We need a synchronous servo motor for single axes on our customers' robots and handling machines. It bolts straight to the machine with no gearbox, and it has to replace motors of shaft height 63, so the body stays within 126 mm square. Mounting is the IEC FF130 flange: spigot 110 j6 x 3.5, four 9 mm holes on a 130 circle. Shaft end is 24 k6 x 50, with a standard key and an M8 centre thread. I need 8.5 Nm at standstill, 6 Nm at 3,000 rpm and 26 Nm peak, in 40 °C air with no fan. It also needs a 24 V brake that holds 13 Nm with the power off, and absolute position within a turn to 20 bits.

Customers hang belts on these, so allow 650 N sideways at the middle of the shaft end and 125 N along it, and 10,000 hours of bearing life at 3,000 rpm. Keep rotor inertia under 15 kg cm² with the brake, mass under 12 kg, length behind the flange under 250 mm, and nothing more than 120 mm above the shaft. IP64. Our inverter has a 510 to 720 V link. Power and brake come through a six-pin M23 connector; 24 V and the 100 Mbit/s link come through a sealed RJ45 socket. The power cable must be able to leave forward or to either side.

We'll make 12,000 a year, and works cost has to stay under 400 euros. We're a motor works that presses, winds and assembles. Two limits: our press drops one piece a stroke, and I can't find more people for hand winding.

The designer's answer:

**Torque in a 126 mm square**

The body is 126 mm square, but the mounting screws sit 65 mm from the axis and need a way in from behind. So the corners must be cut back. With a channel along each corner, a stator 116 mm across leaves 2 mm of housing at the thinnest place. I take that as the limit.

The rotor diameter is a bargain between torque and inertia. With a 70 mm bore and a 65 mm stack, 8.5 Nm needs a shear in the air gap of 8.5 / (2π × 0.035² × 0.065) = 17 kPa, which is reasonable without a fan. A 60 mm bore would need 36% more. An 80 mm bore would need 23% less, but a 72 mm core in place of 62 has 1.8 times the inertia as a solid cylinder and takes the rotor past 15 kg cm². At 70 mm I add up 5.7 for the core, 2.6 for magnets, 1.8 for the shaft, 2.7 for the brake's turning parts and 0.5 for the rest: about 13 kg cm².

A distributed winding runs smoothly, but its end turns stand out some 25 to 30 mm at each end. Coils wound on single teeth stand out 11 mm. The difference is 28 to 38 mm, which would take this motor to at least 253 mm behind the flange. Tooth coils also suit a needle winder, so they spare the hand winding. But 24 coil ends must then pass through the connection ring, and how to do that without more people is still to be worked out. I use 12 slots and 8 poles.

Each coil has 52 turns of 0.85 mm wire, with four in series a phase. That gives 102 V per 1,000 rpm, so 306 V at 3,000 rpm. The lowest link voltage gives 510 / √2 = 360 V; 62 turns would use all of it. Hot, I count on 1.53 Nm/A, so standstill takes 5.6 A. The copper loss is 3 × 5.6² × 1.18 Ω = 111 W cold and about 160 W hot. I estimate a winding rise of 93 K, to 133 °C, so slot liners are aramid paper, and formers, wedges and connection ring are glass-filled PPS. One former shape serves both ends.

**A rotor from one sheet**

Twenty-four neodymium arcs, 3 mm thick, sit in three rows on a 62 mm core. Under a glass-fibre band the rotor is 68.5 mm across, which leaves 0.75 mm of air. Eight poles and twelve slots cog every 15°, so the rows are staggered by 5°. One rotor sheet does this: it has three notches in its bore, and each pack takes the shaft key in a different one. Both sheets are stamped from M400-50A, 0.5 mm thick. Since the press drops one piece a stroke, the rotor sheet needs its own strip and cannot come out of the stator's bore. That costs steel.

**Shaft, bearings and brake**

The 650 N acts 25 mm in front of the flange. The bearings' middles lie 18.5 and 167 mm behind it, so the front one carries 650 × 192 / 148.5 = 840 N and the rear one 190 N. A 6006 in front, with up to 310 N axially from the load and the preload spring, sees about 0.56 × 840 + 1.8 × 310 = 1.03 kN. Against its 13.8 kN rating that is about 13,000 hours. It locates the shaft. The rear 6204 floats against a wave spring, because aluminium body and steel shaft grow differently.

The shaft is turned C45. At the end of the keyway, counting only the 20 mm round left beside it, 13 Nm of bending and 26 Nm of torque give 33 MPa combined. Tripled for the keyway's notch, that is about 100 MPa, against the some 250 MPa that C45 endures in reversed bending.

The brake is bought: permanent magnet, 92 mm across, released by 24 V. Behind the rear bearing its leads would be short. But it would not fit the 84 mm encoder cover, and its magnet and wear dust would sit beside the encoder. I put it behind the front bearing, on four M5 screws on a 63 mm circle. Those screws rule out a front bearing of 62 mm; the 55 mm one passes. The brake's pilot clamps the bearing's outer ring, so no separate cover is needed. A shim sets its 0.3 mm air gap.

The price of this place is a pair of leads past the stator. They run in a groove of the housing to a socket, and the brake's plug meets it blind as the front shield goes home.

**A body that closes in two halves**

One long front casting would save a joint, but the stator would stay loose until the rotor is in. I split off a 22 mm intermediate ring. Four M5 x 100 screws, with heads in pockets of this ring, pull ring, housing and rear shield into a finished stator half. Rotor, brake and front shield form the other half. Eight more M5 screws from the flange join them: four of 60 mm end in the ring, and four of 160 mm reach 18 mm into the rear shield.

Shields, ring and cover are die-cast A380, turned at their joints and seats. At 36,000 motors over three years, a die of say 30,000 euros is under a euro each, which the 400 euro limit can bear; milling from solid cannot compete. A body all in cast iron would add over 3 kg to the 2 kg that it weighs in aluminium, and break the mass limit. The housing has the same section from end to end, so it is extruded 6063, sawn and bored.

The hot housing is shrunk over the stack with 0.1 mm on the diameter. Aluminium outgrows steel by 116 × 11.5 × 10⁻⁶ = 0.0013 mm per kelvin, so the grip is gone near 95 °C. More interference would overload the 2 mm corners. The stack is therefore also bonded with epoxy, keyed by a tab and seated on a shoulder.

**Connections and the encoder end**

Phase leads drop from the swivelling M23 connector to three terminals in the connection ring, which gives each phase a channel of its own. Earth goes to a bare seat in the rear shield. A Pt1000 on the end turns reports winding temperature.

The bought encoder takes its drive through a moulded cross coupling, whose spring leaves remove backlash. Its interface board hangs in the cover. The board's plugs have 7, 6 and 2 ways, so the one that brings 24 V cannot enter another header.

**Assembly and service**

Wind and impregnate the stator, shrink on the housing, then add ring, brake socket and rear shield. Build the rotor, press on the brake hub, add magnet body and bearings, check the gap with a feeler, and screw the front shield to the brake. Slide the halves together and tighten the flange screws. Connector, coupling, encoder and cover follow. The encoder and its board can be changed without opening the motor; the brake needs the front half out.

**Check against the brief**

- Standstill, rated and peak torque: sized for 8.5, 6 and 26 Nm; to be tested. The temperature rise is only an estimate.
- Brake, 13 Nm: bought to that rating. I estimate about 14 Nm hot, which is little margin; to be tested.
- Position: met in resolution by the 20-bit encoder. The coupling's angular error isn't shown and has to be measured.
- Inertia: met, about 13 kg cm² against 15.
- Mass: met, about 10 kg against 12.
- Size: met, with 225 mm behind the flange (limit 250), 126 mm square (limit 126) and 105 mm above the shaft (limit 120).
- Flange, shaft end and connectors: met, with spigot 110 j6 x 3.5, four 9 mm holes on 130, shaft end 24 k6 x 50, key 8 x 7 x 40, M8 thread, six-pin M23 and sealed RJ45.
- Link voltage: 306 V against 360 V leaves some room for the winding's own drop under load; to be tested at 510 V. At 720 V the insulation isn't yet shown to stand the inverter's pulses; it needs a partial-discharge test.
- Bearing life: met for fatigue, about 13,000 hours at the front against 10,000. Grease life at the warm rear seat is to be tested.
- Cable direction: met forward and to both sides. The signal plug blocks the rearward sector, so it must be out while the connector is turned from one side to the other.
- IP64: to be tested. O-rings seal cover and connectors, and sealant the body joints. At the shaft only the bearing's own seal keeps water out; a 47 mm seat is ready for a lip seal.
- Cost: not costed, so the 400 euros are open until parts, bought items and labour are priced. Dies, the extrusion, the single rotor sheet, the shared former and the bought brake serve it.

Besides the passing of the coil ends through the connection ring, two weak spots remain. The shrunk stack widens the housing's bores, which leaves about 0.09 mm of play at two spigots, so I promise only normal flange run-out. Even that still needs a tolerance sum, with the lean that this play gives the shaft. And the board's plugs are expected to run at about their 105 °C rating; the first heat run must measure them. That leaves no margin, so plugs with a higher rating, or a cooler place for these, must be found before release.

design.py (build123d, millimetres) builds the pieces and their assembly, and ends with product, the parts list, where each made piece names the folder of its shop programs. Its other words: bodies: what moves as one, the first standing still; joins: how the copies of a body hold; joints: a tree, each at 0 in the pose drawn; after: joints that move first; holds_by: the pair that keeps a setting, or hand, or load; flexible: thin and springy; stops: copies that meet at the end of a range; cables: drawn only; order: each copy with the way it comes from, and how far; show: about six seconds of the product at work; stands: false if it is held, hung or bolted down; mounted: what a wall, door or bench holds; bends: pressed aside as the other moves; in_place: wound, tied or threaded where it sits; carries: the load of its use; yearly: how many are made in a year; spec: the ratings, loads, sizes and flows of such a product; drives: what moves each axis; tools: tool points with their payload. Part 1 of 3:

FILE: design.py
"""Synchronous servo motor, shaft height 63: 8 poles, 8.5 N m, 3000 rpm, with holding brake and absolute encoder."""

import math

from build123d import *


# Pieces are built with z along the shaft, toward the rear, and y up. A "station" lies so far behind the flange face.
AXIS_HEIGHT = 63
FRAME = 2 * AXIS_HEIGHT
FRONT_LENGTH, RING_LENGTH, HOUSING_LENGTH, REAR_LENGTH, COVER_LENGTH = 56, 22, 70, 42, 35
RING_AT = FRONT_LENGTH
HOUSING_AT = RING_AT + RING_LENGTH
REAR_AT = HOUSING_AT + HOUSING_LENGTH
COVER_AT = REAR_AT + REAR_LENGTH
STACK_MIDDLE = HOUSING_AT + HOUSING_LENGTH / 2
STOCK, WALL, LEAD_IN, PLAY, PRESS, K6_OVER = 0.5, 4, 0.5, 0.04, 0.04, 0.01
CHANNEL, CHANNEL_R, LOBE_R, SEAM = 39.5, 10, 4, 0.5
RELIEF_R, RELIEF_ROOT = 8.5, 31.5  # a washer ISO 7089 M8, 16 across, lies flat behind each mounting hole
PANEL_WIDTH, PANEL_FROM, PANEL_TO, PANEL_DEPTH = 39, 10, 67, 0.8

# Flange FF130 to IEC 60072-1: spigot 110 j6 x 3.5, four holes of 9 on 130
FLANGE_THICK, FLANGE_CORNERS_D, FLANGE_KNEE, FLANGE_TIP, FLANGE_CROWN_R = 8, 155, 35, 8.5, 90
SPIGOT_D, SPIGOT_HIGH, MOUNT_PCD, MOUNT_D, MOUNT_CHAMFER = 110, 3.5, 130, 9, 1
RECESS_D, RECESS_DEEP, BOSS_D, BOSS_AT = 104, 12.5, 85, 3
SEAL_D, SEAL_RIM_D, SEAL_RIM_AT = 47, 51, 1  # seat for the optional lip seal DIN 3760 30 x 47
HUB_D, BRAKE_PCD, BRAKE_SCREW_AT, SHELL_HALF, SHELL_DRAFT = 62, 63, 10.5, 62.7, 0.8
SEALING_RING_THICK = 1  # under each brake screw

# M5 screws, each set of four as a pinwheel
LONG_SCREW, SHORT_SCREW = (32.3, 54.2), (-22, 57)
TIE_SCREW = (-LONG_SCREW[0], LONG_SCREW[1])
M5_CLEAR, M5_HEAD_BORE, FLANGE_SCREW_AT, POCKET_DEEP, POCKET_R = 5.5, 9.5, 6, 10, 5.5
LONG_SCREW_LENGTH, LONG_SCREW_THREAD = 160, 24
CAP_HEADS, HEX_KEYS = {3: 5.5, 4: 7, 5: 8.5}, {3: 2.5, 4: 3}  # ISO 4762
STAR_SOCKET, M5_THREAD = (4.5, 3.2), 22  # the M5 screws are ISO 14579, with the hexalobular socket 25 to ISO 10664
SCREWS = {"Short flange screw": (5, 60), "Tie screw": (5, 100), "Brake screw": (5, 25), "Cover screw": (4, 20), "Earth screw": (4, 10), "Connector screw": (3, 10),
          "Encoder screw": (3, 8), "Board screw": (3, 6), "Socket screw": (3, 6), "Brake socket screw": (3, 8)}  # lengths
TAP_DRILL = {3: 2.5, 4: 3.3, 5: 4.2, 8: 6.8}
DOWEL_D, DOWEL_LENGTH, DOWEL_REAMED, DOWEL_DRILL, DOWEL_DRILLED = 3, 8, 4.3, 2.9, 5.2
DOWEL_FREE_D = 3.1  # round the free end of a dowel: the spigots centre, and the dowels only clock
FRONT_DOWEL, HOUSING_DOWEL = (-27, -58.8), (-35.3, -59.3)
ROOM_D, BAY_FROM, BAY_TO, BAY_TOP = 105, -15.5, 26, 58.5
LOBE_RELIEF, LOBE_RELIEF_D = (29.5, 41.5), 10
REGISTER_D, REGISTER_HIGH, REGISTER_PLAY, COVER_PLAY = 107, 2.5, 0.02, 0.1

# Rear shield and encoder cover
REAR_CROWN = [(SEAM, 63), (11, 62.7), (22, 61.9), (32, 60.4), (REAR_LENGTH, 57.8)]  # z, half width
PAD_WIDTH, PAD_TOP, PAD_LENGTH = 60, 62.7, 40
REAR_HUB_D, REAR_HUB_FROM, REAR_SEAT_TO = 55, 10, 28
TIE_TAPPED, TIE_DRILLED, RING_TAPPED, RING_DRILLED = 19.5, 22, 11.5, 14
COVER_D, COVER_TAPER, FLUTE_R, FLUTE_DRAFT, SCREW_FLUTE_TURN, SIDE_FLUTE_TURN = 84, 1, 4, 3, 38, 6
COVER_WALL, COVER_BEVEL, COVER_PCD, COVER_EAR_HIGH = 3, 6, 88, 11
COVER_PILOT_D, COVER_PILOT_HIGH, COVER_GROOVE_D, COVER_GROOVE_FROM, COVER_GROOVE_WIDE = 77, 5, 74.6, 1.5, 2
COVER_TAPPED, COVER_DRILLED, CORD = 10.5, 13, 1.5
EARTH_SPOT, EARTH_SEAT_D, EARTH_BOSS_FROM, EARTH_TAPPED, EARTH_DRILLED = (39, 0), 10, 26, 10, 12.5
LUG_THICK, LUG_REACH, WASHER_THICK, FACE_GROOVE, SOCKET_EAR = 0.8, 12, 0.5, 1.15, 2.5
SENSOR_WAY, SENSOR_WAY_D = (-31.9, 0), 5.8  # the sensor's plug passes

# Sealed RJ45 socket, upright behind the power connector; its jack hangs through a window into the cover
SOCKET_Z, SOCKET_PAD_TOP, SOCKET_HIGH, SOCKET_SHELL, SOCKET_CROWN = 16, 42, 10, (17.4, 22), 1.8
SOCKET_PAD_WIDTH, SOCKET_PAD_LENGTH, SOCKET_FLANGE, SOCKET_SCREWS, SOCKET_TAPPED, SOCKET_DRILLED = 38, 29, (24, 36), 29, 4.3, 5.7
SOCKET_WAY, SOCKET_WAY_R, SOCKET_TAIL, SOCKET_SEAL, SOCKET_SEAL_R = 17, 2.5, 7.5, 20.2, 4
SOCKET_RECESS, JACK_MOUTH, JACK_LATCH, JACK_DEEP = 3, (6.9, 11.9), 4.1, 12.5  # IEC 60603-7

# Angled power connector, size 1: M23 x 1, six pins of 2
PLUG_AT, PLUG_SIDE, PLUG_BASE, PLUG_SCREWS, PLUG_EAR, PLUG_WAY_D = 168, -6, 28, 22, 5, 16
PLUG_NECK, PLUG_AXIS, ELBOW_D, ELBOW_REACH, BARREL_D, BARREL_LENGTH, BARREL_BORE = 12, 26.3, 27, 20, 23, 19, 20
PIN_D, PIN_CIRCLE_R, PIN_LENGTH, SWIVEL_D = 2, 5.7, 23.3, 20
ELBOW_SEAM, ELBOW_FLUTES = 0.4, [(13.5, 3.5), (12.5, 5.9), (11.6, 8)]
LEAD_D, SLEEVE_D, SLEEVE_LENGTH, PLUG_TAPPED, PLUG_DRILLED = 1.8, 16.5, 6, 5.8, 7.2

# Stator: 12 slots, four tooth coils in series a phase, star: 102 V at 1000 rpm, 1.6 N m/A, 1.18 ohm
STACK_D, STACK_LENGTH, SHEET, SLOTS, BORE_D, TOOTH_WIDE, SLOT_MOUTH, SLOT_FROM, SLOT_TO = 116, 65, 0.5, 12, 70, 10.5, 3, 37, 50.5
STACK_AT = STACK_MIDDLE - STACK_LENGTH / 2
STATOR_SHEETS = round(STACK_LENGTH / SHEET)
HALF_PITCH = 180 / SLOTS
HOUSING_PILOT, HOUSING_PORT_D, LEAD_WAY, LEAD_WAY_D = 2, 6, (19.5, 56), 5.5
# The shrink fit centres the stack, and is all that the housing's corner webs bear (145 MPa). A bond, a tight tab and a shoulder hold the stack when it is hot.
# The spigots of ring and rear shield have the size of the empty housing's bores; the stack widens these, which gives them 0.09 of play.
SHRINK_FIT, SHOULDER_D, STACK_TAB_TURN, STACK_TAB_WIDE, STACK_TAB_HIGH, STACK_TAB_TIGHT = 0.1, 115, 110, 5, 2, 0.02
STACK_KEYWAY_TO = STACK_D / 2 + STACK_TAB_HIGH + 0.3
# The liner's lips reach to the slot's mouth and the wedge's head lies on them: 4 of creepage from coil to iron. The wedge's fin parts the two phases of a slot.
LINER, LINER_BEND_R, LINER_GAP, LINER_OVERHANG, WEDGE_THICK, WEDGE_WIDE, WEDGE_LENGTH, FIN_THICK, FIN_TO = 0.3, 0.3, 3.2, 3, 1, 8, 87, 1.3, 50
LINER_LENGTH = STACK_LENGTH + 2 * LINER_OVERHANG
FORMER_D, FORMER_WALL, FORMER_RIM, FORMER_FOOT, FORMER_SADDLE, FORMER_HIGH = 104, 1.8, 1.5, 3.3, 5.1, 11.8
# A coil side of 54 mm2 has places for 58 turns and is 55% copper; the lane between two coils is for a needle of 2.4.
WIRE_D, TURNS, COIL_FROM, COIL_TO, COIL_BUILD, NEEDLE_LANE = 0.85, 52, 38.2, 50.1, 6, 2.6
COIL_END = STACK_AT + STACK_LENGTH + FORMER_SADDLE + COIL_BUILD

# Connection ring over the rear end turns: each phase keeps to a channel of its own
WIRING_AT, WIRING_FLOOR, WIRING_HIGH, WIRING_D, PHASE_RADII, PHASE_CHANNEL, PHASE_WALL = 160, 1.5, 4.5, 103, (40.4, 44, 47.6), 2.5, 1.1
LEG_TURNS, LEG_WIDE, LEG_THICK, NOTCH_DEEP = (0, 120, 210), 6, 1.2, 2
FIRST_TOOTH, COIL_END_TURN, TERMINAL_D, TERMINAL_LENGTH, STAR_TURN, STAR_BRIDGE = 5, 7, 2.2, 6, 133, (9.2, 2, 2)
SENSOR, SENSOR_SLEEVE, SENSOR_FROM, SENSOR_TOOTH = (2.5, 1.5, 6), 0.8, 40, 6

# Shaft end 24 k6 x 50 to DIN 748, centre of 60 degrees with thread M8 to DIN 332 D
SHAFT_END_D, SHAFT_END, END_TAPPED, END_DRILLED, END_SINK_D = 24, 50, 19, 25, 12.2
END_RELIEF_D, END_RELIEF_DEEP = 8.4, 6
UNDERCUT_WIDE, UNDERCUT_DEEP, UNDERCUT_RAMP = 2.5, 0.3, 1.1  # DIN 509 E
KEY_WIDE, KEY_HIGH, KEY_LENGTH, KEYWAY_DEEP, KEY_TURN = 8, 7, 40, 4, -122
KEYWAY_TIGHT = 0.03  # P9
FRONT_BEARING, FRONT_BEARING_AT = (30, 55, 13), 12  # 6006
REAR_BEARING, REAR_BEARING_AT = (20, 47, 14), 160  # 6204
FLOATING_SEAT_D = REAR_BEARING[1] + 0.02
WAVES, WAVE_RADII, WAVE_THICK, WAVE_FREE = 4, (19.6, 23.2), 0.46, 3.8  # 130 N in its room of 2, and 75 to 185 N over that room's tolerance
FRONT_CLIP, REAR_CLIP = (28.6, 1.5), (19, 1.2)  # DIN 471: groove diameter, thickness
FRONT_SHOULDER_AT = FRONT_BEARING_AT + FRONT_BEARING[2]
REAR_CLIP_AT = REAR_BEARING_AT + REAR_BEARING[2]
BRAKE_NECK_D, HUB_SEAT_D, HUB_SEAT_AT, COLLAR_D, COLLAR_AT = 34.6, 37, 54, 42, 70
CORE_SEAT_D, CORE_SEAT_TO, REAR_NECK_D, STUB_AT, TAIL_CENTRE_D = 34, 152, 26, 177.5, 3

# Cross coupling: two leaves press each tongue against a rigid flank with some 12 N, so it has no backlash and slides with 6 N
TONGUE_D, TONGUE_AT, TONGUE_WIDE, TONGUE_HIGH = 18, 178, 4, 4
COUPLING_D, COUPLING_BORE, COUPLING_LENGTH, COUPLING_FLOAT = 22, 14, 12, 0.8
LEAF_LENGTH, LEAF_THICK, LEAF_SLIT, LEAF_PRELOAD, FLANK_LAND = 10, 1.3, 1.5, 0.3, 3.4
COUPLING_AT = TONGUE_AT + COUPLING_FLOAT

# Rotor: three staggered packs with eight magnets each, 0.75 of air over the band
POLES, MAGNET_ROWS, PACK_LENGTH, MAGNET_LENGTH, MAGNET_THICK, MAGNET_ARC, STAGGER = 8, 3, 22, 21.7, 3, 37, 5
CORE_D, CORE_HOLE_D, CORE_HOLE_PCD, BAND, BOND_LINE, DISC_THICK, DISC_CHAMFER = 62, 8, 47, 0.25, 0.02, 3, 0.4
RIB_HIGH, RIB_PLAY = 0.8, 0.1
CORE_KEY, CORE_KEYWAY_DEEP, CORE_NOTCH_DEEP = (4, 4, 63), 2.5, 1.8  # DIN 6885 A
POLE_PITCH = 360 / POLES
PACK_TURNS = [(row - 1) * (3 * POLE_PITCH - STAGGER) for row in range(MAGNET_ROWS)]  # each pack takes the key in another of its three notches
MAGNET_TURNS = [POLE_PITCH * (k + 0.5) for k in range(POLES)]
CORE_LENGTH = MAGNET_ROWS * PACK_LENGTH
PACK_SHEETS = round(PACK_LENGTH / SHEET)
CORE_AT = STACK_MIDDLE - CORE_LENGTH / 2
MAGNET_D = CORE_D + 2 * MAGNET_THICK
DISC_D = MAGNET_D - 1
DISC_BORE = CORE_SEAT_D - PRESS  # twice as tight as the core: aluminium loses 0.04 at 120 C

# Permanent-magnet holding brake, 13 N m
BRAKE_AT, BRAKE_D, BRAKE_BORE, BRAKE_LENGTH, BRAKE_BACK, BRAKE_MAGNET = 27, 92, 38, 26, 9, 3
INNER_POLE_D, OUTER_POLE_BORE, ARMATURE_THICK, BRAKE_GAP, BRAKE_SPRING, RIVET_PCD = 58, 80, 4.5, 0.3, 0.7, 61
BRAKE_MAGNET_BORE, BYPASS_GAP = 77, 0.3  # the coil turns the magnet's flux away from the armature, across the gap between pole plate and inner pole
POLE_PLATE, ARMATURE_D, HUB_NOSE_D, HUB_FLANGE_D, RIVET_HEAD_D, BRAKE_LEADS_Z = 3, 86, 48, 70, 6, 6
BOBBIN_LENGTH, BOBBIN_WALL = 10.5, 0.5
OUTER_POLE_AT = BRAKE_AT + BRAKE_BACK + BRAKE_MAGNET
ARMATURE_AT = BRAKE_AT + BRAKE_LENGTH
HUB_FLANGE_AT = ARMATURE_AT + ARMATURE_THICK + BRAKE_GAP + BRAKE_SPRING
HUB_FACE = BRAKE_AT - 0.3  # the yoke stands off the shield, so that its screws clamp the bearing's outer ring
SHIM_D, SHIM_THICK = 47, 0.5  # DIN 988; picked from 0.1 to 1 by gauging shaft and brake, it sets the brake's gap

# The brake's plug meets its socket as the front shield goes home; the socket's play and floating contacts take up the brake's turn on its screws
MATE_SPOT, MATE_NOSE, MATE_WALL, MATE_PLAY, MATE_PITCH, MATE_FROM, MATE_MOUTH, MATE_TIP, MATE_TO = (16.5, 51.5), (7, 4.5), 2, 0.8, 3, 40, 52, 59, 63
MATE_SCREW, MATE_PEG, MATE_EAR, MATE_LUG_LENGTH = (6, 52), (1.5, 52), 2.5, 7

# Encoder and its interface board
ENCODER_D, ENCODER_LENGTH, ENCODER_FLANGE_D, ENCODER_FLANGE, ENCODER_PILOT_D, ENCODER_PCD = 43, 15, 58, 3, 42, 50
ENCODER_TURNS = (90, 210, 340)  # uneven, so that the encoder goes on one way only
M3_TAPPED, M3_DRILLED = 8, 10
BOARD_D, BOARD_THICK, BOARD_PCD, BOARD_Z, BOARD_TAPPED, BOARD_DRILLED = 66, 1.6, 53, 26, 5.2, 6.6
BOARD_PLUG_HIGH, BOARD_PLUG_PITCH = 6, 1.25
BOARD_HEADERS = {"J1": (0, 26), "J2": (26.5, -2), "J3": (-26.5, -2)}
BOARD_WAYS = {"J1": 7, "J2": 6, "J3": 2}  # no two alike; the plug that brings 24 V is the widest and enters no other header

RATING_LABEL, RATING_LABEL_AT, ROUND_LABEL_D, ROUND_LABEL_SPOT, HEAT_LABEL, HEAT_LABEL_SPOT, FILM = (26, 40), 98.5, 20, (27, -12), 20, (165, 21), 0.1


def turned(point, degrees):
    """A point of the cross-section, turned about the shaft."""
    c, s = math.cos(math.radians(degrees)), math.sin(math.radians(degrees))
    return (point[0] * c - point[1] * s, point[0] * s + point[1] * c)


def pinwheel(point):
    return [turned(point, 90 * k) for k in range(4)]


def in_each_lobe(point):
    return [turned((side * point[0], point[1]), 90 * k) for k in range(4) for side in (1, -1)]


def bolt_circle(diameter, count, start):
    return [turned((diameter / 2, 0), start + 360 * k / count) for k in range(count)]


def round_about(r, turns):
    """Places so far from the shaft, each with its x outward."""
    return [Rot(0, 0, turn) * Pos(r, 0) for turn in turns]


def lean(length, degrees):
    return length * math.tan(math.radians(degrees))


FLANGE_HOLES = [turned(spot, 90 * k) for k in range(4) for spot in (LONG_SCREW, SHORT_SCREW)]
TIE_HOLES = in_each_lobe(LONG_SCREW)
MOUNT_HOLES = bolt_circle(MOUNT_PCD, 4, 45)
BRAKE_HOLES = bolt_circle(BRAKE_PCD, 4, 0)
COVER_TURNS = [half + side * SCREW_FLUTE_TURN for half in (0, 180) for side in (1, -1)]
COVER_HOLES = [turned((COVER_PCD / 2, 0), turn) for turn in COVER_TURNS]
ENCODER_HOLES = [turned((ENCODER_PCD / 2, 0), turn) for turn in ENCODER_TURNS]
BOARD_HOLES = bolt_circle(BOARD_PCD, 3, 30)
PLUG_HOLES = pinwheel((PLUG_SCREWS / 2, PLUG_SCREWS / 2))
PIN_SPOTS = [(0, 0), *bolt_circle(2 * PIN_CIRCLE_R, 5, -76)]
TOOTH_TURNS = [360 * k / SLOTS for k in range(SLOTS)]
FIRST_TEETH = range(FIRST_TOOTH, FIRST_TOOTH + len(PHASE_RADII))


def lathe_section(*points):
    """Half a section, as (radius, z), to revolve about z."""
    with BuildSketch(Plane.XZ) as section:
        Polygon(*points, align=None)
    return section.sketch


def beyond_spigot(diameter, face, tip):
    """What is turned off a joint face to leave a chamfered spigot."""
    r, way = diameter / 2, math.copysign(1, tip - face)
    return lathe_section((0, tip), (r - LEAD_IN, tip), (r, tip - way * LEAD_IN), (r, face), (FRAME, face), (FRAME, tip + 5 * way), (0, tip + 5 * way))


def annulus(outside, inside, z=0):
    with BuildSketch(Plane.XY.offset(z)) as face:
        Circle(outside / 2)
        Circle(inside / 2, mode=Mode.SUBTRACT)
    return face.sketch


def discs(diameter, z=0, spots=((0, 0),), plane=Plane.XY):
    with BuildSketch(plane.offset(z)) as faces:
        with Locations(*spots):
            Circle(diameter / 2)
    return faces.sketch


def blind_hole(diameter, deep, drill, drilled):
    """A tapped or reamed hole over its deeper drilling, from z = 0 downward."""
    with BuildPart() as hole:
        revolve(lathe_section((0, 0), (diameter / 2, 0), (diameter / 2, -deep), (drill / 2, -deep), (drill / 2, -drilled), (0, -drilled - lean(drill / 2, 20))), Axis.Z)
    return hole.part


def cored(diameter, z, deep, spots, draft=1.5):
    """What the die's tapered pins leave: leads for the drill, and hollows in thick places."""
    with BuildPart() as pins:
        extrude(discs(diameter, z, spots), deep, taper=draft)
    return pins.part


def dowel_hole(diameter=DOWEL_D):
    return blind_hole(diameter, DOWEL_REAMED, DOWEL_DRILL, DOWEL_DRILLED)


def flange_outline():
    """The square with crowned sides and trimmed corners."""
    eighth = [(AXIS_HEIGHT, FLANGE_KNEE), turned((FLANGE_CORNERS_D / 2, -FLANGE_TIP / 2), 45)]
    with BuildSketch() as outline:
        Polygon(*[turned(p, 90 * k) for k in range(4) for p in eighth + [p[::-1] for p in eighth[::-1]]], align=None)
        fillet(outline.vertices().sort_by_distance((0, 0, 0))[:8], FLANGE_CROWN_R)
        fillet(outline.vertices().sort_by_distance((0, 0, 0))[-8:], 6)
    return outline.sketch


def body_outline(half=AXIS_HEIGHT, channel=CHANNEL):
    """The square with a channel at each corner."""
    with BuildSketch() as outline:
        Polygon(*[turned(p, 90 * k) for k in range(4) for p in ((half, channel), (channel, channel), (channel, half))], align=None)
        fillet(outline.vertices().sort_by_distance((0, 0, 0))[:4], CHANNEL_R)
        fillet(outline.vertices().sort_by_distance((0, 0, 0))[-8:], LOBE_R)
    return outline.sketch


def room(mouth, floor, diameter, draft, bay_floor_top, inset=0, start=BAY_FROM):
    """The hollow of a shield: a round room, and a bay behind each flat side."""
    shrink = inset + lean(abs(floor - mouth), draft)
    with BuildPart() as bay:
        for z, top, less in ((mouth, BAY_TOP - inset, inset), (floor, bay_floor_top, shrink)):
            with BuildSketch(Plane.XY.offset(z)):
                with Locations(((start + BAY_TO) / 2, top)):
                    RectangleRounded(BAY_TO - start - 2 * less, 24, 4, align=(Align.CENTER, Align.MAX))
        loft(ruled=True)
    with BuildPart() as hollow:
        revolve(lathe_section((0, mouth), (diameter / 2 - inset, mouth), (diameter / 2 - shrink, floor), (0, floor)), Axis.Z)
        with PolarLocations(0, 4):
            add(bay.part)
    return hollow.part


def side_panels(closed, closed_half, mouth, mouth_half):
    """The shallow fields on both sides, which open toward the joint."""
    with BuildPart() as panels:
        for z, half, width in ((closed, closed_half, PANEL_WIDTH - 0.5), (mouth, mouth_half, PANEL_WIDTH + 0.7)):
            with BuildSketch(Plane.XY.offset(z)):
                Polygon((half - PANEL_DEPTH, -width / 2), (half + 1, -width / 2 - 0.4), (half + 1, width / 2 + 0.4), (half - PANEL_DEPTH, width / 2), align=None)
        loft(ruled=True)
        mirror(about=Plane.YZ)
    return panels.part


def front_shield_casting():
    back, floor = FRONT_LENGTH + STOCK, RECESS_DEEP + WALL
    with BuildSketch(Plane.XY.offset(FLANGE_THICK)) as barrel:
        corners = {(SHELL_HALF, 26): 60, (61, CHANNEL + 0.5): 2, (53, CHANNEL + 0.2): 15, (RELIEF_ROOT, RELIEF_ROOT): RELIEF_R}
        eighth = list(corners)
        Polygon(*[turned(p, 90 * k) for k in range(4) for p in eighth + [p[::-1] for p in eighth[-2::-1]]], align=None)
        for corner, radius in corners.items():
            fillet([v for v in barrel.vertices() if abs(math.hypot(v.X, v.Y) - math.hypot(*corner)) < 0.001], radius)
    with BuildPart() as casting:
        extrude(Plane.XY.offset(FLANGE_THICK) * flange_outline(), -FLANGE_THICK - STOCK, taper=1.7)
        with BuildPart() as shell:
            extrude(barrel.sketch, back - FLANGE_THICK)
            draft(shell.faces().sort_by(Axis.Z)[1:-1], Plane.XY.offset(FLANGE_THICK), SHELL_DRAFT)
        add(side_panels(PANEL_FROM, SHELL_HALF, back, SHELL_HALF - lean(back - FLANGE_THICK, SHELL_DRAFT)), mode=Mode.SUBTRACT)
        # spigot, and the deep recess round the raised boss
        tip = -SPIGOT_HIGH - STOCK
        revolve(lathe_section((0, tip), (SPIGOT_D / 2 + STOCK, tip), (SPIGOT_D / 2 + STOCK + 0.2, -STOCK), (0, -STOCK)), Axis.Z)
        with BuildSketch(Plane.XZ) as recess:
            Polygon((0, tip), (RECESS_D / 2, tip), (RECESS_D / 2 - 0.8, RECESS_DEEP), (BOSS_D / 2 + 0.6, RECESS_DEEP), (BOSS_D / 2, BOSS_AT), (SEAL_RIM_D / 2 + 0.3, BOSS_AT),
                    (SEAL_RIM_D / 2, SEAL_RIM_AT - STOCK), (SEAL_D / 2 - 0.3, SEAL_RIM_AT - STOCK), (SEAL_D / 2 - 0.8, FLANGE_THICK), (0, FLANGE_THICK), align=None)
            fillet([v for v in recess.vertices() if v.X >= BOSS_D / 2 - 0.01 and v.Y > 0], 1.5)
        revolve(axis=Axis.Z, mode=Mode.SUBTRACT)
        # brake room, bearing hub and its four screw bosses
        add(room(back, floor, ROOM_D - 2, 1.6, BAY_TOP - 1.1), mode=Mode.SUBTRACT)
        extrude(discs(HUB_D, floor), HUB_FACE + STOCK - floor, taper=3)
        extrude(discs(12, floor, BRAKE_HOLES), HUB_FACE + STOCK - floor, taper=3)
        seat, shoulder = FRONT_BEARING[1] / 2, FRONT_BEARING_AT + STOCK
        revolve(lathe_section((0, FLANGE_THICK), (SEAL_D / 2 - 0.8, FLANGE_THICK), (SEAL_D / 2 - 0.4, shoulder), (seat - 0.95, shoulder), (seat - 0.3, HUB_FACE + STOCK), (0, HUB_FACE + STOCK)), Axis.Z, mode=Mode.SUBTRACT)
        # hollows in the thick places, and cored leads for the screw holes
        with BuildPart(mode=Mode.PRIVATE) as kidney:
            with BuildSketch(Plane.XY.offset(floor)):
                with BuildLine(mode=Mode.PRIVATE):
                    middle = CenterArc((0, 0), 35.1, 17, 56)
                SlotArc(middle, 8)
            extrude(amount=BOSS_AT + 3 - floor, taper=2.5)
        with PolarLocations(0, 4):
            add(kidney.part, mode=Mode.SUBTRACT)
        with BuildPart(mode=Mode.PRIVATE) as pocket:
            with BuildSketch(Plane.XY.offset(floor)) as outline:
                Polygon((-13.5, 52.2), (-3, 54), (7, 54), (24.2, 48), (24.2, 55), (22, 57.3), (-12, 57.3), align=None)
                fillet(outline.vertices(), 1.5)
            extrude(amount=-11.5, taper=2.5)
        with PolarLocations(0, 4):
            add(pocket.part, mode=Mode.SUBTRACT)
        add(cored(13.6, back, floor - back, pinwheel((28.2, 43)), 1.3), mode=Mode.SUBTRACT)
        add(cored(3.3, floor, -10, pinwheel((31.8, 44.9)), 2), mode=Mode.SUBTRACT)
        add(cored(M5_HEAD_BORE - 0.6, BOSS_AT, BRAKE_SCREW_AT - BOSS_AT - STOCK, BRAKE_HOLES, 3), mode=Mode.SUBTRACT)
        add(cored(M5_CLEAR - STOCK, BRAKE_SCREW_AT - STOCK, 14, BRAKE_HOLES), mode=Mode.SUBTRACT)
        add(cored(M5_HEAD_BORE - 0.6, -STOCK, FLANGE_SCREW_AT, FLANGE_HOLES, 3), mode=Mode.SUBTRACT)
        add(cored(M5_CLEAR - STOCK, FLANGE_SCREW_AT - STOCK, 24.5, FLANGE_HOLES), mode=Mode.SUBTRACT)
        add(cored(M5_CLEAR - STOCK, back, -24.5, FLANGE_HOLES), mode=Mode.SUBTRACT)
        add(cored(10, back, WALL - back, pinwheel((-31.2, 52.2)), 1.2), mode=Mode.SUBTRACT)
    return casting.part


def make_front_shield():
    seat, seal, register, out = FRONT_BEARING[1] / 2, SEAL_D / 2, REGISTER_D / 2, FRAME
    with BuildPart() as shield:
        add(front_shield_casting())
        revolve(beyond_spigot(SPIGOT_D, 0, -SPIGOT_HIGH), Axis.Z, mode=Mode.SUBTRACT)
        # seal seat, bearing seat, hub face, register and joint face
        deep = FRONT_LENGTH - REGISTER_HIGH - 0.5
        revolve(lathe_section((0, 0), (30, 0), (30, SEAL_RIM_AT), (seal + LEAD_IN, SEAL_RIM_AT), (seal, SEAL_RIM_AT + LEAD_IN), (seal, FRONT_BEARING_AT), (seat, FRONT_BEARING_AT),
                              (seat, HUB_FACE - 0.3), (seat + 0.3, HUB_FACE), (40, HUB_FACE), (40, deep), (register, deep), (register, FRONT_LENGTH - LEAD_IN),
                              (register + LEAD_IN, FRONT_LENGTH), (out, FRONT_LENGTH), (out, FRONT_LENGTH + 5), (0, FRONT_LENGTH + 5)), Axis.Z, mode=Mode.SUBTRACT)
        extrude(discs(MOUNT_D, 0, MOUNT_HOLES), FLANGE_THICK, mode=Mode.SUBTRACT)
        extrude(discs(MOUNT_D + 2 * MOUNT_CHAMFER, 0, MOUNT_HOLES), MOUNT_CHAMFER, taper=45, mode=Mode.SUBTRACT)
        extrude(discs(M5_CLEAR, 0, FLANGE_HOLES + BRAKE_HOLES), FRONT_LENGTH, mode=Mode.SUBTRACT)
        extrude(discs(M5_HEAD_BORE, 0, FLANGE_HOLES), FLANGE_SCREW_AT, mode=Mode.SUBTRACT)
        extrude(discs(M5_HEAD_BORE, 0, BRAKE_HOLES), BRAKE_SCREW_AT, mode=Mode.SUBTRACT)
        with Locations((*FRONT_DOWEL, FRONT_LENGTH)):
            add(dowel_hole(DOWEL_FREE_D), mode=Mode.SUBTRACT)
    return shield.part


def intermediate_ring_casting():
    widest, front, draft = RING_LENGTH - SEAM, -STOCK, 1.1
    with BuildPart() as casting:
        extrude(Plane.XY.offset(widest) * body_outline(), front - widest, taper=draft)
        extrude(Plane.XY.offset(widest) * body_outline(), SEAM + STOCK, taper=45)
        extrude(discs(REGISTER_D + 2 * STOCK + 0.3, front), -REGISTER_HIGH, taper=3.5)
        extrude(discs(SHOULDER_D + 2 * STOCK + 0.3, RING_LENGTH + STOCK), HOUSING_PILOT, taper=3.5)
        # room for the end turns, hollows in the lobes, and cored leads for the screw holes
        back = RING_LENGTH + STOCK + HOUSING_PILOT
        waist = lean(back - front, 2)
        add(room(back, front, ROOM_D, 2, BAY_TOP - waist), mode=Mode.SUBTRACT)
        add(room(front - REGISTER_HIGH, front, ROOM_D, 3, BAY_TOP - waist, waist - lean(REGISTER_HIGH, 3)), mode=Mode.SUBTRACT)
        add(cored(M5_CLEAR - STOCK, front, 21, pinwheel(LONG_SCREW)), mode=Mode.SUBTRACT)
        add(cored(M5_CLEAR - STOCK, RING_LENGTH + STOCK, -10.5, pinwheel(TIE_SCREW), 2.5), mode=Mode.SUBTRACT)
        add(cored(LOBE_RELIEF_D, back, -20, pinwheel(LOBE_RELIEF), 2), mode=Mode.SUBTRACT)
        add(cored(14, back, -12, pinwheel((-25.5, 41.8)), 2), mode=Mode.SUBTRACT)
        add(cored(3.6, RING_LENGTH + STOCK, -6, pinwheel(SHORT_SCREW), 3), mode=Mode.SUBTRACT)
        add(cored(TAP_DRILL[5] - 0.2, front, RING_DRILLED, pinwheel(SHORT_SCREW), 2), mode=Mode.SUBTRACT)
        # lug for the brake's socket
        with BuildSketch(Plane.XY.offset(front)):
            with Locations(((MATE_SCREW[0] + MATE_PEG[0]) / 2 + 0.5, MATE_SCREW[1] - 4)):
                RectangleRounded(12, 13, 3, align=(Align.CENTER, Align.MIN))
        extrude(amount=MATE_LUG_LENGTH, taper=3)
        # rear ends of the side panels
        add(side_panels(PANEL_TO - RING_AT, AXIS_HEIGHT - 0.2, front, AXIS_HEIGHT - 0.6), mode=Mode.SUBTRACT)
        # the deeper channels for the mounting screws end in a crescent
        extrude(discs(2 * RELIEF_R + 1.2, front, MOUNT_HOLES), RING_LENGTH - 2.5, taper=1.2, mode=Mode.SUBTRACT)
        # open pockets for the heads of the tie screws
        with BuildSketch(Plane.XY.offset(front)):
            with Locations(*pinwheel((TIE_SCREW[0] - 6, TIE_SCREW[1] + 6))):
                RectangleRounded(13 + 2 * POCKET_R, 13 + 2 * POCKET_R, POCKET_R + 0.5)
        extrude(amount=POCKET_DEEP + STOCK, taper=3, mode=Mode.SUBTRACT)
    return casting.part


def make_intermediate_ring():
    with BuildPart() as ring:
        add(intermediate_ring_casting())
        revolve(beyond_spigot(REGISTER_D - REGISTER_PLAY, 0, -REGISTER_HIGH), Axis.Z, mode=Mode.SUBTRACT)
        revolve(beyond_spigot(SHOULDER_D, RING_LENGTH, RING_LENGTH + HOUSING_PILOT), Axis.Z, mode=Mode.SUBTRACT)
        extrude(discs(M5_CLEAR, 0, TIE_HOLES), RING_LENGTH, mode=Mode.SUBTRACT)
        with Locations(*[Location(spot, (180, 0, 0)) for spot in pinwheel(SHORT_SCREW)]):
            add(blind_hole(5, RING_TAPPED, TAP_DRILL[5], RING_DRILLED), mode=Mode.SUBTRACT)
        extrude(discs(3, -STOCK, [MATE_SCREW]), MATE_LUG_LENGTH, mode=Mode.SUBTRACT)
        extrude(discs(TAP_DRILL[3], -STOCK, [MATE_PEG]), MATE_LUG_LENGTH, mode=Mode.SUBTRACT)
        with Locations(Location(FRONT_DOWEL, (180, 0, 0))):
            add(dowel_hole(), mode=Mode.SUBTRACT)
        with Locations((*HOUSING_DOWEL, RING_LENGTH)):
            add(dowel_hole(DOWEL_FREE_D), mode=Mode.SUBTRACT)
    return ring.part


def housing_section(bore):
    # the extruded profile has eight screw ports and a groove for the brake's leads
    with BuildSketch() as section:
        add(body_outline())
        Circle(bore / 2, mode=Mode.SUBTRACT)
        with Locations(*TIE_HOLES):
            Circle(HOUSING_PORT_D / 2, mode=Mode.SUBTRACT)
        with Locations(LEAD_WAY):
            Circle(LEAD_WAY_D / 2, mode=Mode.SUBTRACT)
    return section.sketch


def make_stator_housing():
    with BuildPart() as housing:
        extrude(housing_section(SHOULDER_D), HOUSING_LENGTH)
        # the stack's seat, its shoulder, and the broached keyway for its tab
        extrude(discs(STACK_D, STACK_AT - HOUSING_AT), HOUSING_LENGTH, mode=Mode.SUBTRACT)
        with BuildSketch():
            with Locations(*round_about(0, [STACK_TAB_TURN])):
                Rectangle(STACK_KEYWAY_TO, STACK_TAB_WIDE, align=(Align.MIN, Align.CENTER))
        extrude(amount=HOUSING_LENGTH, mode=Mode.SUBTRACT)
        extrude(discs(SHOULDER_D + 0.6), 1, taper=45, mode=Mode.SUBTRACT)
        extrude(discs(STACK_D + 0.6, HOUSING_LENGTH), -1, taper=45, mode=Mode.SUBTRACT)
        with Locations(Location(HOUSING_DOWEL, (180, 0, 0)), Location((*HOUSING_DOWEL, HOUSING_LENGTH))):
            add(dowel_hole(), mode=Mode.SUBTRACT)
    return housing.part


def rear_shield_casting():
    floor, seat, pilot = REAR_LENGTH - WALL, REAR_BEARING[1] / 2, COVER_PILOT_D / 2
    with BuildPart() as casting:
        for z, half in REAR_CROWN:
            with BuildSketch(Plane.XY.offset(z + STOCK * (z == REAR_LENGTH))):
                add(body_outline(half, CHANNEL - lean(z - SEAM, 1)))
        loft()
        extrude(Plane.XY.offset(SEAM) * body_outline(), -SEAM - STOCK, taper=45)
        extrude(discs(STACK_D + 2 * STOCK + 0.3, -STOCK), -HOUSING_PILOT, taper=3.5)
        # level pad for the power connector
        for z, top, width in ((SEAM, PAD_TOP + 0.85, PAD_WIDTH + 4), (PAD_LENGTH, PAD_TOP + 0.3, PAD_WIDTH)):
            with BuildSketch(Plane.XY.offset(z)):
                with Locations((0, top)):
                    Rectangle(width, 7, align=(Align.CENTER, Align.MAX))
        loft(ruled=True)
        # winding room, bearing hub, ribs and bosses
        add(room(-STOCK - HOUSING_PILOT, floor, ROOM_D, 1.6, BAY_TOP - 3.5, start=-BAY_TO), mode=Mode.SUBTRACT)
        add(cored(LOBE_RELIEF_D, -STOCK - HOUSING_PILOT, floor + STOCK + HOUSING_PILOT - 12, in_each_lobe(LOBE_RELIEF)), mode=Mode.SUBTRACT)
        extrude(discs(REAR_HUB_D + 2, floor), REAR_HUB_FROM - floor, taper=2)
        with BuildSketch(Plane.XY.offset(floor)):
            with Locations(*round_about(40, COVER_TURNS)):
                Rectangle(28, 4)
        extrude(amount=-9, taper=3)
        with BuildSketch(Plane.XY.offset(floor)):
            with Locations(*round_about(COVER_PCD / 2 + 3.5, COVER_TURNS)):
                SlotCenterToCenter(7, 8.4)
        extrude(amount=-11.5, taper=2)
        add(cored(TAP_DRILL[5] - 0.2, -STOCK, TIE_TAPPED, TIE_HOLES, 1.2), mode=Mode.SUBTRACT)
        extrude(discs(EARTH_SEAT_D, floor, [EARTH_SPOT]), EARTH_BOSS_FROM - STOCK - floor, taper=3)
        # two ribs keep the connector's screw holes blind
        with BuildSketch(Plane.XY.offset(floor)):
            with Locations((PLUG_SIDE, PAD_TOP - 10)), GridLocations(PLUG_SCREWS, 0, 2, 1):
                RectangleRounded(7.6, 9, 2, align=(Align.CENTER, Align.MIN))
        extrude(amount=WALL + 1 - floor, taper=1.2)
        # hollows in the back of the lobes, the cover's pilot and the cored bore
        back, top = REAR_LENGTH + STOCK, REAR_LENGTH + COVER_PILOT_HIGH + STOCK
        add(cored(8, back, TIE_DRILLED + 2 - back, in_each_lobe((31.9, 50.8)), 2), mode=Mode.SUBTRACT)
        add(cored(4, back, -12, [turned((53.5, 0), turn) for turn in COVER_TURNS], 2), mode=Mode.SUBTRACT)
        revolve(lathe_section((pilot - 4.3, back), (pilot + 0.7, back), (pilot + 0.4, top), (pilot - 3.9, top)), Axis.Z)
        revolve(lathe_section((0, REAR_HUB_FROM), (seat - 0.3, REAR_HUB_FROM), (seat - 1, REAR_SEAT_TO - STOCK), (ENCODER_PILOT_D / 2 - 0.3, REAR_SEAT_TO - STOCK),
                              (ENCODER_PILOT_D / 2 - 0.9, back), (0, back)), Axis.Z, mode=Mode.SUBTRACT)
    return casting.part


def make_rear_shield():
    seat, pilot, bore, out = FLOATING_SEAT_D / 2, (COVER_PILOT_D - COVER_PLAY) / 2, ENCODER_PILOT_D / 2, FLANGE_CORNERS_D
    groove, top = REAR_LENGTH + COVER_GROOVE_FROM, REAR_LENGTH + COVER_PILOT_HIGH
    pad = Plane((PLUG_SIDE, PAD_TOP, PLUG_AT - REAR_AT), x_dir=(1, 0, 0), z_dir=(0, 1, 0))
    with BuildPart() as shield:
        add(rear_shield_casting())
        revolve(beyond_spigot(STACK_D, 0, -HOUSING_PILOT), Axis.Z, mode=Mode.SUBTRACT)
        # bearing seat, encoder seat, and the cover's pilot with its O-ring groove
        revolve(lathe_section((0, REAR_HUB_FROM), (seat + 1, REAR_HUB_FROM), (seat, REAR_HUB_FROM + 1), (seat, REAR_SEAT_TO), (bore, REAR_SEAT_TO), (bore, REAR_LENGTH - LEAD_IN),
                              (bore + LEAD_IN, REAR_LENGTH), (COVER_PILOT_D / 2 - 3.5, REAR_LENGTH), (COVER_PILOT_D / 2 - 3.5, top), (pilot - LEAD_IN, top), (pilot, top - LEAD_IN),
                              (pilot, REAR_LENGTH), (out, REAR_LENGTH), (out, top + 5), (0, top + 5)), Axis.Z, mode=Mode.SUBTRACT)
        extrude(annulus(COVER_D, COVER_GROOVE_D, groove), COVER_GROOVE_WIDE, mode=Mode.SUBTRACT)
        with Locations(*[Location(spot, (180, 0, 0)) for spot in TIE_HOLES]):
            add(blind_hole(5, TIE_TAPPED, TAP_DRILL[5], TIE_DRILLED), mode=Mode.SUBTRACT)
        with Locations(Location(HOUSING_DOWEL, (180, 0, 0))):
            add(dowel_hole(DOWEL_FREE_D), mode=Mode.SUBTRACT)
        # the earth lug's seat is spot-faced, and stays bare
        extrude(discs(EARTH_SEAT_D, EARTH_BOSS_FROM, [EARTH_SPOT]), -2 * STOCK, mode=Mode.SUBTRACT)
        with Locations(Location((*EARTH_SPOT, EARTH_BOSS_FROM), (180, 0, 0))):
            add(blind_hole(4, EARTH_TAPPED, TAP_DRILL[4], EARTH_DRILLED), mode=Mode.SUBTRACT)
        with Locations(*[(*spot, REAR_LENGTH) for spot in COVER_HOLES]):
            add(blind_hole(4, COVER_TAPPED, TAP_DRILL[4], COVER_DRILLED), mode=Mode.SUBTRACT)
        with Locations(*[(*spot, REAR_LENGTH) for spot in ENCODER_HOLES]):
            add(blind_hole(3, M3_TAPPED, TAP_DRILL[3], M3_DRILLED), mode=Mode.SUBTRACT)
        extrude(discs(SENSOR_WAY_D, REAR_LENGTH, [SENSOR_WAY]), -WALL, mode=Mode.SUBTRACT)
        # connector face
        extrude(discs(out, plane=pad), 5, mode=Mode.SUBTRACT)
        extrude(discs(PLUG_WAY_D, plane=pad), -14, mode=Mode.SUBTRACT)
        with Locations(pad), Locations(*PLUG_HOLES):
            add(blind_hole(3, PLUG_TAPPED, TAP_DRILL[3], PLUG_DRILLED), mode=Mode.SUBTRACT)
    return shield.part


def encoder_cover_casting():
    outside, inside, ceiling = COVER_D / 2, COVER_PILOT_D / 2 - 0.3, COVER_LENGTH - COVER_WALL
    with BuildPart() as casting:
        with BuildSketch(Plane.XZ) as cup:
            Polygon((0, -STOCK), (outside, -STOCK), (outside - COVER_TAPER, COVER_LENGTH - COVER_BEVEL), (outside - COVER_TAPER - COVER_BEVEL, COVER_LENGTH), (0, COVER_LENGTH), align=None)
            fillet([v for v in cup.vertices() if v.X > 1 and v.Y > 1], 3)
        revolve(axis=Axis.Z)
        with BuildSketch(Plane.XY.offset(-STOCK)):
            with Locations(*round_about(COVER_PCD / 2 - 4, COVER_TURNS)):
                SlotCenterToCenter(8, 10)
        extrude(amount=COVER_EAR_HIGH + STOCK, taper=1.5)
        # flutes behind the four screws, and one along each side
        with BuildSketch(Plane.XY.offset(COVER_EAR_HIGH)):
            with Locations(*round_about(COVER_PCD / 2 + FLUTE_R, [*COVER_TURNS, SIDE_FLUTE_TURN, 180 - SIDE_FLUTE_TURN])):
                SlotCenterToCenter(2 * FLUTE_R, 2 * FLUTE_R)
        extrude(amount=COVER_LENGTH - COVER_EAR_HIGH, taper=-FLUTE_DRAFT, mode=Mode.SUBTRACT)
        # the socket's pad narrows behind its two screws
        for z, width in ((-STOCK, SOCKET_PAD_WIDTH), (SOCKET_Z + 3, SOCKET_PAD_WIDTH - 1), (SOCKET_PAD_LENGTH, SOCKET_FLANGE[0])):
            with BuildSketch(Plane.XY.offset(z)):
                with Locations((0, SOCKET_PAD_TOP + 0.8 - lean(z + STOCK, 1))):
                    Rectangle(width, 12, align=(Align.CENTER, Align.MAX))
        loft(ruled=True)
        with BuildSketch(Plane.XZ) as hollow:
            Polygon((0, -STOCK), (inside, -STOCK), (inside - 1.2, ceiling - 4), (inside - 5.2, ceiling), (0, ceiling), align=None)
            fillet([v for v in hollow.vertices() if v.X > 1 and v.Y > 1], 2)
        revolve(axis=Axis.Z, mode=Mode.SUBTRACT)
        extrude(discs(7.5, ceiling, BOARD_HOLES), BOARD_Z - ceiling, taper=4)
    return casting.part


def make_encoder_cover():
    bore = COVER_PILOT_D / 2
    pad = Plane((0, SOCKET_PAD_TOP, SOCKET_Z), x_dir=(1, 0, 0), z_dir=(0, 1, 0))
    with BuildPart() as cover:
        add(encoder_cover_casting())
        revolve(lathe_section((0, -5), (FRAME, -5), (FRAME, 0), (bore + LEAD_IN, 0), (bore, 1), (bore, COVER_PILOT_HIGH + 0.5), (0, COVER_PILOT_HIGH + 0.5)), Axis.Z, mode=Mode.SUBTRACT)
        extrude(discs(4.5, 0, COVER_HOLES), COVER_EAR_HIGH, mode=Mode.SUBTRACT)
        with Locations(*[Location((*spot, BOARD_Z), (180, 0, 0)) for spot in BOARD_HOLES]):
            add(blind_hole(3, BOARD_TAPPED, TAP_DRILL[3], BOARD_DRILLED), mode=Mode.SUBTRACT)
        extrude(discs(FRAME, plane=pad), 5, mode=Mode.SUBTRACT)
        with BuildSketch(pad):
            RectangleRounded(SOCKET_WAY, SOCKET_WAY, SOCKET_WAY_R)
        extrude(amount=-SOCKET_TAIL, mode=Mode.SUBTRACT)
        with Locations(pad), Locations(*bolt_circle(SOCKET_SCREWS, 2, 0)):
            add(blind_hole(3, SOCKET_TAPPED, TAP_DRILL[3], SOCKET_DRILLED), mode=Mode.SUBTRACT)
    return cover.part


def shaft_steps():
    """Diameter of each step of the shaft, and the stations between which it lies."""
    steps = [(SHAFT_END_D + K6_OVER, -SHAFT_END), (FRONT_BEARING[0] + K6_OVER, 0), (BRAKE_NECK_D, FRONT_SHOULDER_AT), (HUB_SEAT_D + PRESS, HUB_SEAT_AT), (COLLAR_D, COLLAR_AT),
             (CORE_SEAT_D + PRESS, CORE_AT - DISC_THICK), (REAR_NECK_D, CORE_SEAT_TO), (REAR_BEARING[0] + K6_OVER, REAR_BEARING_AT), (TONGUE_D, STUB_AT)]
    ends = [start for _, start in steps[1:]] + [TONGUE_AT + TONGUE_HIGH]
    return [(diameter, start, end) for (diameter, start), end in zip(steps, ends)]


def undercut():
    """The relief between the shaft end and its shoulder, as (radius, z)."""
    floor = SHAFT_END_D / 2 - UNDERCUT_DEEP
    return [(floor + 2 * UNDERCUT_DEEP, -UNDERCUT_WIDE - UNDERCUT_RAMP), (floor, UNDERCUT_RAMP - UNDERCUT_WIDE), (floor, 0), (floor + 2 * UNDERCUT_DEEP, 0)]

def make_shaft():
    outline = []
    for diameter, start, end in shaft_steps():
        r = diameter / 2
        outline += [(r - LEAD_IN, start), (r, start + LEAD_IN)] if start <= COLLAR_AT else [(r, start)]
        outline += [(r, end - LEAD_IN), (r - LEAD_IN, end)] if start >= COLLAR_AT else [(r, end)]
    with BuildPart() as shaft:
        revolve(lathe_section((0, -SHAFT_END), *outline, (0, TONGUE_AT + TONGUE_HIGH)), Axis.Z)
        revolve(lathe_section(*undercut()), Axis.Z, mode=Mode.SUBTRACT)
        extrude(annulus(COLLAR_D, FRONT_CLIP[0], FRONT_BEARING_AT), -FRONT_CLIP[1] - 0.1, mode=Mode.SUBTRACT)
        extrude(annulus(COLLAR_D, REAR_CLIP[0], REAR_CLIP_AT), REAR_CLIP[1] + 0.1, mode=Mode.SUBTRACT)
        with Locations(Location((0, 0, -SHAFT_END), (180, 0, 0))):
            add(blind_hole(8, END_TAPPED, TAP_DRILL[8], END_DRILLED), mode=Mode.SUBTRACT)
        extrude(discs(END_RELIEF_D, -SHAFT_END), END_RELIEF_DEEP, mode=Mode.SUBTRACT)
        extrude(discs(END_SINK_D, -SHAFT_END), END_RELIEF_DEEP, taper=30, mode=Mode.SUBTRACT)
        with Locations((0, 0, TONGUE_AT + TONGUE_HIGH)):
            Cone(0, TAIL_CENTRE_D / 2, lean(TAIL_CENTRE_D / 2, 60), align=(Align.CENTER, Align.CENTER, Align.MAX), mode=Mode.SUBTRACT)
        with BuildSketch(Plane((0, SHAFT_END_D / 2, -SHAFT_END / 2), x_dir=(0, 0, 1), z_dir=(0, 1, 0))):
            SlotOverall(KEY_LENGTH, KEY_WIDE - KEYWAY_TIGHT)
        extrude(amount=KEYWAY_DEEP, both=True, mode=Mode.SUBTRACT)
        with BuildSketch(Plane((0, CORE_SEAT_D / 2, STACK_MIDDLE), x_dir=(0, 0, 1), z_dir=(0, 1, 0))):
            SlotOverall(CORE_KEY[2], CORE_KEY[0] - KEYWAY_TIGHT)
        extrude(amount=CORE_KEYWAY_DEEP, both=True, mode=Mode.SUBTRACT)
        with BuildSketch(Plane.XY.offset(TONGUE_AT)):
            Circle(TONGUE_D)
            Rectangle(3 * TONGUE_D, TONGUE_WIDE, mode=Mode.SUBTRACT)
        extrude(amount=TONGUE_HIGH, mode=Mode.SUBTRACT)
    return shaft.part


# The power connector stands on z = 0; its mouth looks toward -y.
def make_connector_base():
    with BuildPart() as base:
        with BuildSketch():
            RectangleRounded(PLUG_BASE, PLUG_BASE, 3)
        extrude(amount=PLUG_EAR)
        with BuildSketch(Plane.XY.offset(PLUG_EAR)):
            Rectangle(PLUG_BASE, PLUG_BASE)
        extrude(amount=5, taper=9)
        with BuildSketch(Plane.XY.offset(PLUG_EAR)):
            with Locations(*pinwheel((PLUG_SCREWS / 2 + 2, PLUG_SCREWS / 2 + 2))):
                RectangleRounded(10.2, 10.2, 3.1)
        extrude(amount=5, mode=Mode.SUBTRACT)
        extrude(discs(24.8, PLUG_EAR), PLUG_NECK - PLUG_EAR)
        chamfer(base.edges().group_by(Axis.Z)[-1], 0.5)
        extrude(discs(PLUG_WAY_D), PLUG_NECK, mode=Mode.SUBTRACT)
        extrude(discs(SWIVEL_D, PLUG_EAR), PLUG_NECK, mode=Mode.SUBTRACT)
        extrude(discs(3.2, 0, PLUG_HOLES), PLUG_EAR, mode=Mode.SUBTRACT)
        extrude(annulus(22.5, 18.5), FACE_GROOVE, mode=Mode.SUBTRACT)
    return base.part


def make_connector_elbow():
    r, back = ELBOW_D / 2, 13.5
    mouth = Plane((0, -ELBOW_REACH, PLUG_AXIS), x_dir=(1, 0, 0), z_dir=(0, -1, 0))
    with BuildPart() as elbow:
        # round head under a faceted roof
        with BuildSketch(mouth):
            Circle(r)
            Polygon((r, 0), (r, 3.5), (11.6, 8), (8.6, 11.4), (5.2, 13.4), (4.5, 15.8), (-4.5, 15.8), (-5.2, 13.4), (-8.6, 11.4), (-11.6, 8), (-r, 3.5), (-r, 0), align=None)
        extrude(amount=-ELBOW_REACH - back)
        with BuildSketch(Plane.YZ):
            Polygon((-12, PLUG_NECK), (9, PLUG_AXIS + 3), (back, PLUG_AXIS + 3), (back - 1.5, PLUG_AXIS + 15.6), (-ELBOW_REACH, PLUG_AXIS + 13.9),
                    (-ELBOW_REACH, PLUG_AXIS + 17), (20, PLUG_AXIS + 17), (20, PLUG_NECK), align=None)
        extrude(amount=ELBOW_D, both=True, mode=Mode.SUBTRACT)
        with BuildSketch():
            Polygon((r + 0.5, -ELBOW_REACH), (12.4, 5), (6, back), (-6, back), (-12.4, 5), (-r - 0.5, -ELBOW_REACH), align=None)
        extrude(amount=2 * PLUG_AXIS, mode=Mode.INTERSECT)
        # upright neck with its spine, and the swivel's journal
        revolve(lathe_section((0, PLUG_EAR), ((SWIVEL_D - PLAY) / 2, PLUG_EAR), ((SWIVEL_D - PLAY) / 2, PLUG_NECK), (11.7, PLUG_NECK), (12.2, PLUG_NECK + 0.5), (12.2, PLUG_AXIS + 4), (0, PLUG_AXIS + 4)), Axis.Z)
        with BuildSketch(Plane.XY.offset(PLUG_NECK + 4)):
            with Locations((0, back - 4)):
                RectangleRounded(11, 8, 1.5)
        extrude(amount=PLUG_AXIS - PLUG_NECK - 1.3)
        # the seam between neck and head, and three fine flutes along each side of the roof
        with BuildPart(mode=Mode.PRIVATE) as seam:
            line = [(-12, PLUG_NECK + 1), (9, PLUG_AXIS + 3), (back + 1, PLUG_AXIS + 3)]
            with BuildSketch(Plane.YZ):
                Polygon(*line, *[(y, z + ELBOW_SEAM) for y, z in line[::-1]], align=None)
            extrude(amount=ELBOW_D, both=True)
            add(scale(elbow.part, 0.96, about=(0, 0, PLUG_AXIS), mode=Mode.PRIVATE), mode=Mode.SUBTRACT)
        add(seam.part, mode=Mode.SUBTRACT)
        extrude(discs(0.7, -2, [(side * x, y) for x, y in ELBOW_FLUTES for side in (1, -1)], mouth), -ELBOW_REACH - 2, mode=Mode.SUBTRACT)
        # spanner flats, and the sunk screw that closes the head
        with Locations((r, -9, PLUG_AXIS - 1.5), (-r, -9, PLUG_AXIS - 1.5)):
            Box(1.8, 5, 10, mode=Mode.SUBTRACT)
        with BuildSketch(Plane.XY.offset(PLUG_AXIS + 14)):
            with Locations((0, 8)):
                Circle(2.9)
                Circle(2.4, mode=Mode.SUBTRACT)
                RegularPolygon(1.2, 6)
        extrude(amount=2, mode=Mode.SUBTRACT)
        # way for the leads
        extrude(discs(PLUG_WAY_D + 1), PLUG_AXIS + 4, mode=Mode.SUBTRACT)
        extrude(discs(BARREL_BORE - 1, plane=mouth), -ELBOW_REACH - 4, mode=Mode.SUBTRACT)
    return elbow.part


def make_connector_barrel():
    r, nose = BARREL_D / 2, 10.8
    thread = [point for z in range(6, 13) for point in ((r - 0.5, z), (r, z + 0.4), (r, z + 0.6))]
    with BuildPart() as barrel:
        revolve(lathe_section((BARREL_BORE / 2, 0), (12.6, 0), (12.6, 1.5), (11.4, 1.5), (11.4, 3), (12, 3), (12, 4), (r - 0.5, 4.5), *thread, (nose, 13.3),
                              (nose, BARREL_LENGTH - 0.4), (nose - 0.4, BARREL_LENGTH), (BARREL_BORE / 2, BARREL_LENGTH)), Axis.Z)
        # quick-lock lanes through the thread
        with BuildSketch(Plane.XY.offset(5)):
            with PolarLocations(nose + 1.05, 6, 30):
                Rectangle(2, 4)
        extrude(amount=9, mode=Mode.SUBTRACT)
    return barrel.part


def make_connector_insert():
    with BuildPart() as insert:
        extrude(discs(BARREL_BORE), BARREL_LENGTH - 0.3)
        extrude(discs(BARREL_BORE - 2, 7), BARREL_LENGTH, mode=Mode.SUBTRACT)
        with Locations((0, BARREL_BORE / 2 - 1.2, 11.5)):
            Box(1.6, 1.4, 9)
        extrude(discs(PIN_D, 0, PIN_SPOTS), 7, mode=Mode.SUBTRACT)
    return insert.part


def make_connector_pin():
    with BuildPart() as pin:
        extrude(discs(PIN_D), PIN_LENGTH - 5)
        fillet(pin.edges().sort_by(Axis.Z)[-1], 0.8)
        extrude(discs(3), -5)
    return pin.part


def make_lead_sleeve():
    with BuildPart() as sleeve:
        extrude(discs(SLEEVE_D), -SLEEVE_LENGTH)
        extrude(discs(LEAD_D, 0, PIN_SPOTS), -SLEEVE_LENGTH, mode=Mode.SUBTRACT)
    return sleeve.part


def make_signal_socket():
    half, side = (size / 2 for size in SOCKET_SHELL)
    with BuildSketch() as shell:
        with BuildLine():
            for way in (1, -1):
                ThreePointArc((way * half, -side), (way * (half + SOCKET_CROWN), 0), (way * half, side))
                Line((-half, way * side), (half, way * side))
        make_face()
        fillet(shell.vertices(), 1.5)
    with BuildPart() as socket:
        with BuildSketch() as flange:
            Rectangle(*SOCKET_FLANGE)
            chamfer(flange.vertices(), 7)
            fillet(flange.vertices(), 4)
        extrude(amount=SOCKET_EAR)
        extrude(shell.sketch, SOCKET_HIGH)
        with BuildSketch(Plane.XY.offset(SOCKET_HIGH)):
            offset(shell.sketch, -1.2)
        extrude(amount=-SOCKET_RECESS, mode=Mode.SUBTRACT)
        # the jack, its RJ45 mouth, and the seal's groove
        with BuildSketch():
            RectangleRounded(SOCKET_WAY - 0.4, SOCKET_WAY - 0.4, SOCKET_WAY_R - 0.2)
        extrude(amount=-SOCKET_TAIL)
        with BuildSketch(Plane.XY.offset(SOCKET_HIGH - SOCKET_RECESS)):
            Rectangle(*JACK_MOUTH)
            with Locations((JACK_LATCH, 0)):
                Rectangle(JACK_LATCH, JACK_LATCH)
        extrude(amount=-JACK_DEEP, mode=Mode.SUBTRACT)
        extrude(discs(3.2, 0, bolt_circle(SOCKET_SCREWS, 2, 90)), SOCKET_EAR, mode=Mode.SUBTRACT)
        with BuildSketch():
            RectangleRounded(SOCKET_SEAL + 2, SOCKET_SEAL + 2, SOCKET_SEAL_R + 1)
            RectangleRounded(SOCKET_SEAL - 2, SOCKET_SEAL - 2, SOCKET_SEAL_R - 1, mode=Mode.SUBTRACT)
        extrude(amount=FACE_GROOVE, mode=Mode.SUBTRACT)
    return socket.part


def make_socket_o_ring():
    """As it lies in the socket's square groove."""
    with BuildSketch() as groove:
        RectangleRounded(SOCKET_SEAL, SOCKET_SEAL, SOCKET_SEAL_R)
    path = groove.sketch.face().outer_wire()
    with BuildPart() as ring:
        with BuildSketch(Plane(path @ 0, z_dir=path % 0)):
            Circle(CORD / 2)
        sweep(path=path)
    return ring.part


def star_socket():
    """Six round lobes with a round flute between each two."""
    tip, root = (size / 2 for size in STAR_SOCKET)
    with BuildSketch() as star:
        with BuildLine():
            for turn in range(0, 360, 60):
                ThreePointArc(*[turned((r, 0), turn + aside) for r, aside in ((0.9 * tip, -11), (tip, 0), (0.9 * tip, 11))])
                ThreePointArc(*[turned((r, 0), turn + aside) for r, aside in ((0.9 * tip, 11), (root, 30), (0.9 * tip, 49))])
        make_face()
    return star.sketch


def make_cap_screw(size, length):
    with BuildPart() as screw:
        extrude(discs(CAP_HEADS[size]), size)
        chamfer(screw.edges().sort_by(Axis.Z)[-1], 0.1 * size)
        extrude(discs(size), -length)
        chamfer(screw.edges().sort_by(Axis.Z)[0], 0.12 * size)
        with BuildSketch(Plane.XY.offset(size)):
            if size in HEX_KEYS:
                RegularPolygon(HEX_KEYS[size] / 2, 6, major_radius=False)
            else:
                add(star_socket())
        extrude(amount=-0.55 * size, mode=Mode.SUBTRACT)
    return screw.part


def make_long_flange_screw():
    return make_cap_screw(5, LONG_SCREW_LENGTH)


def make_rating_label():
    with BuildPart() as label:
        with BuildSketch():
            RectangleRounded(*RATING_LABEL, 1)
        extrude(amount=FILM)
    return label.part


def make_round_label():
    with BuildPart() as label:
        extrude(discs(ROUND_LABEL_D), FILM)
    return label.part


def make_heat_label():
    with BuildPart() as label:
        with BuildSketch() as triangle:
            Polygon(*bolt_circle(HEAT_LABEL / math.cos(math.radians(30)), 3, 180), align=None)
            fillet(triangle.vertices(), 1)
        extrude(amount=FILM)
    return label.part


def slot_half(depth, lining=0):
    """Half the width of a slot, so far from the axis."""
    return lean(depth, HALF_PITCH) - (TOOTH_WIDE / 2 + lining) / math.cos(math.radians(HALF_PITCH))


def slot_corners():
    side = [(BORE_D / 2 - 2, SLOT_MOUTH / 2), (SLOT_FROM, SLOT_MOUTH / 2), (SLOT_FROM, slot_half(SLOT_FROM)), (SLOT_TO, slot_half(SLOT_TO))]
    return [(x, -y) for x, y in side] + side[::-1]
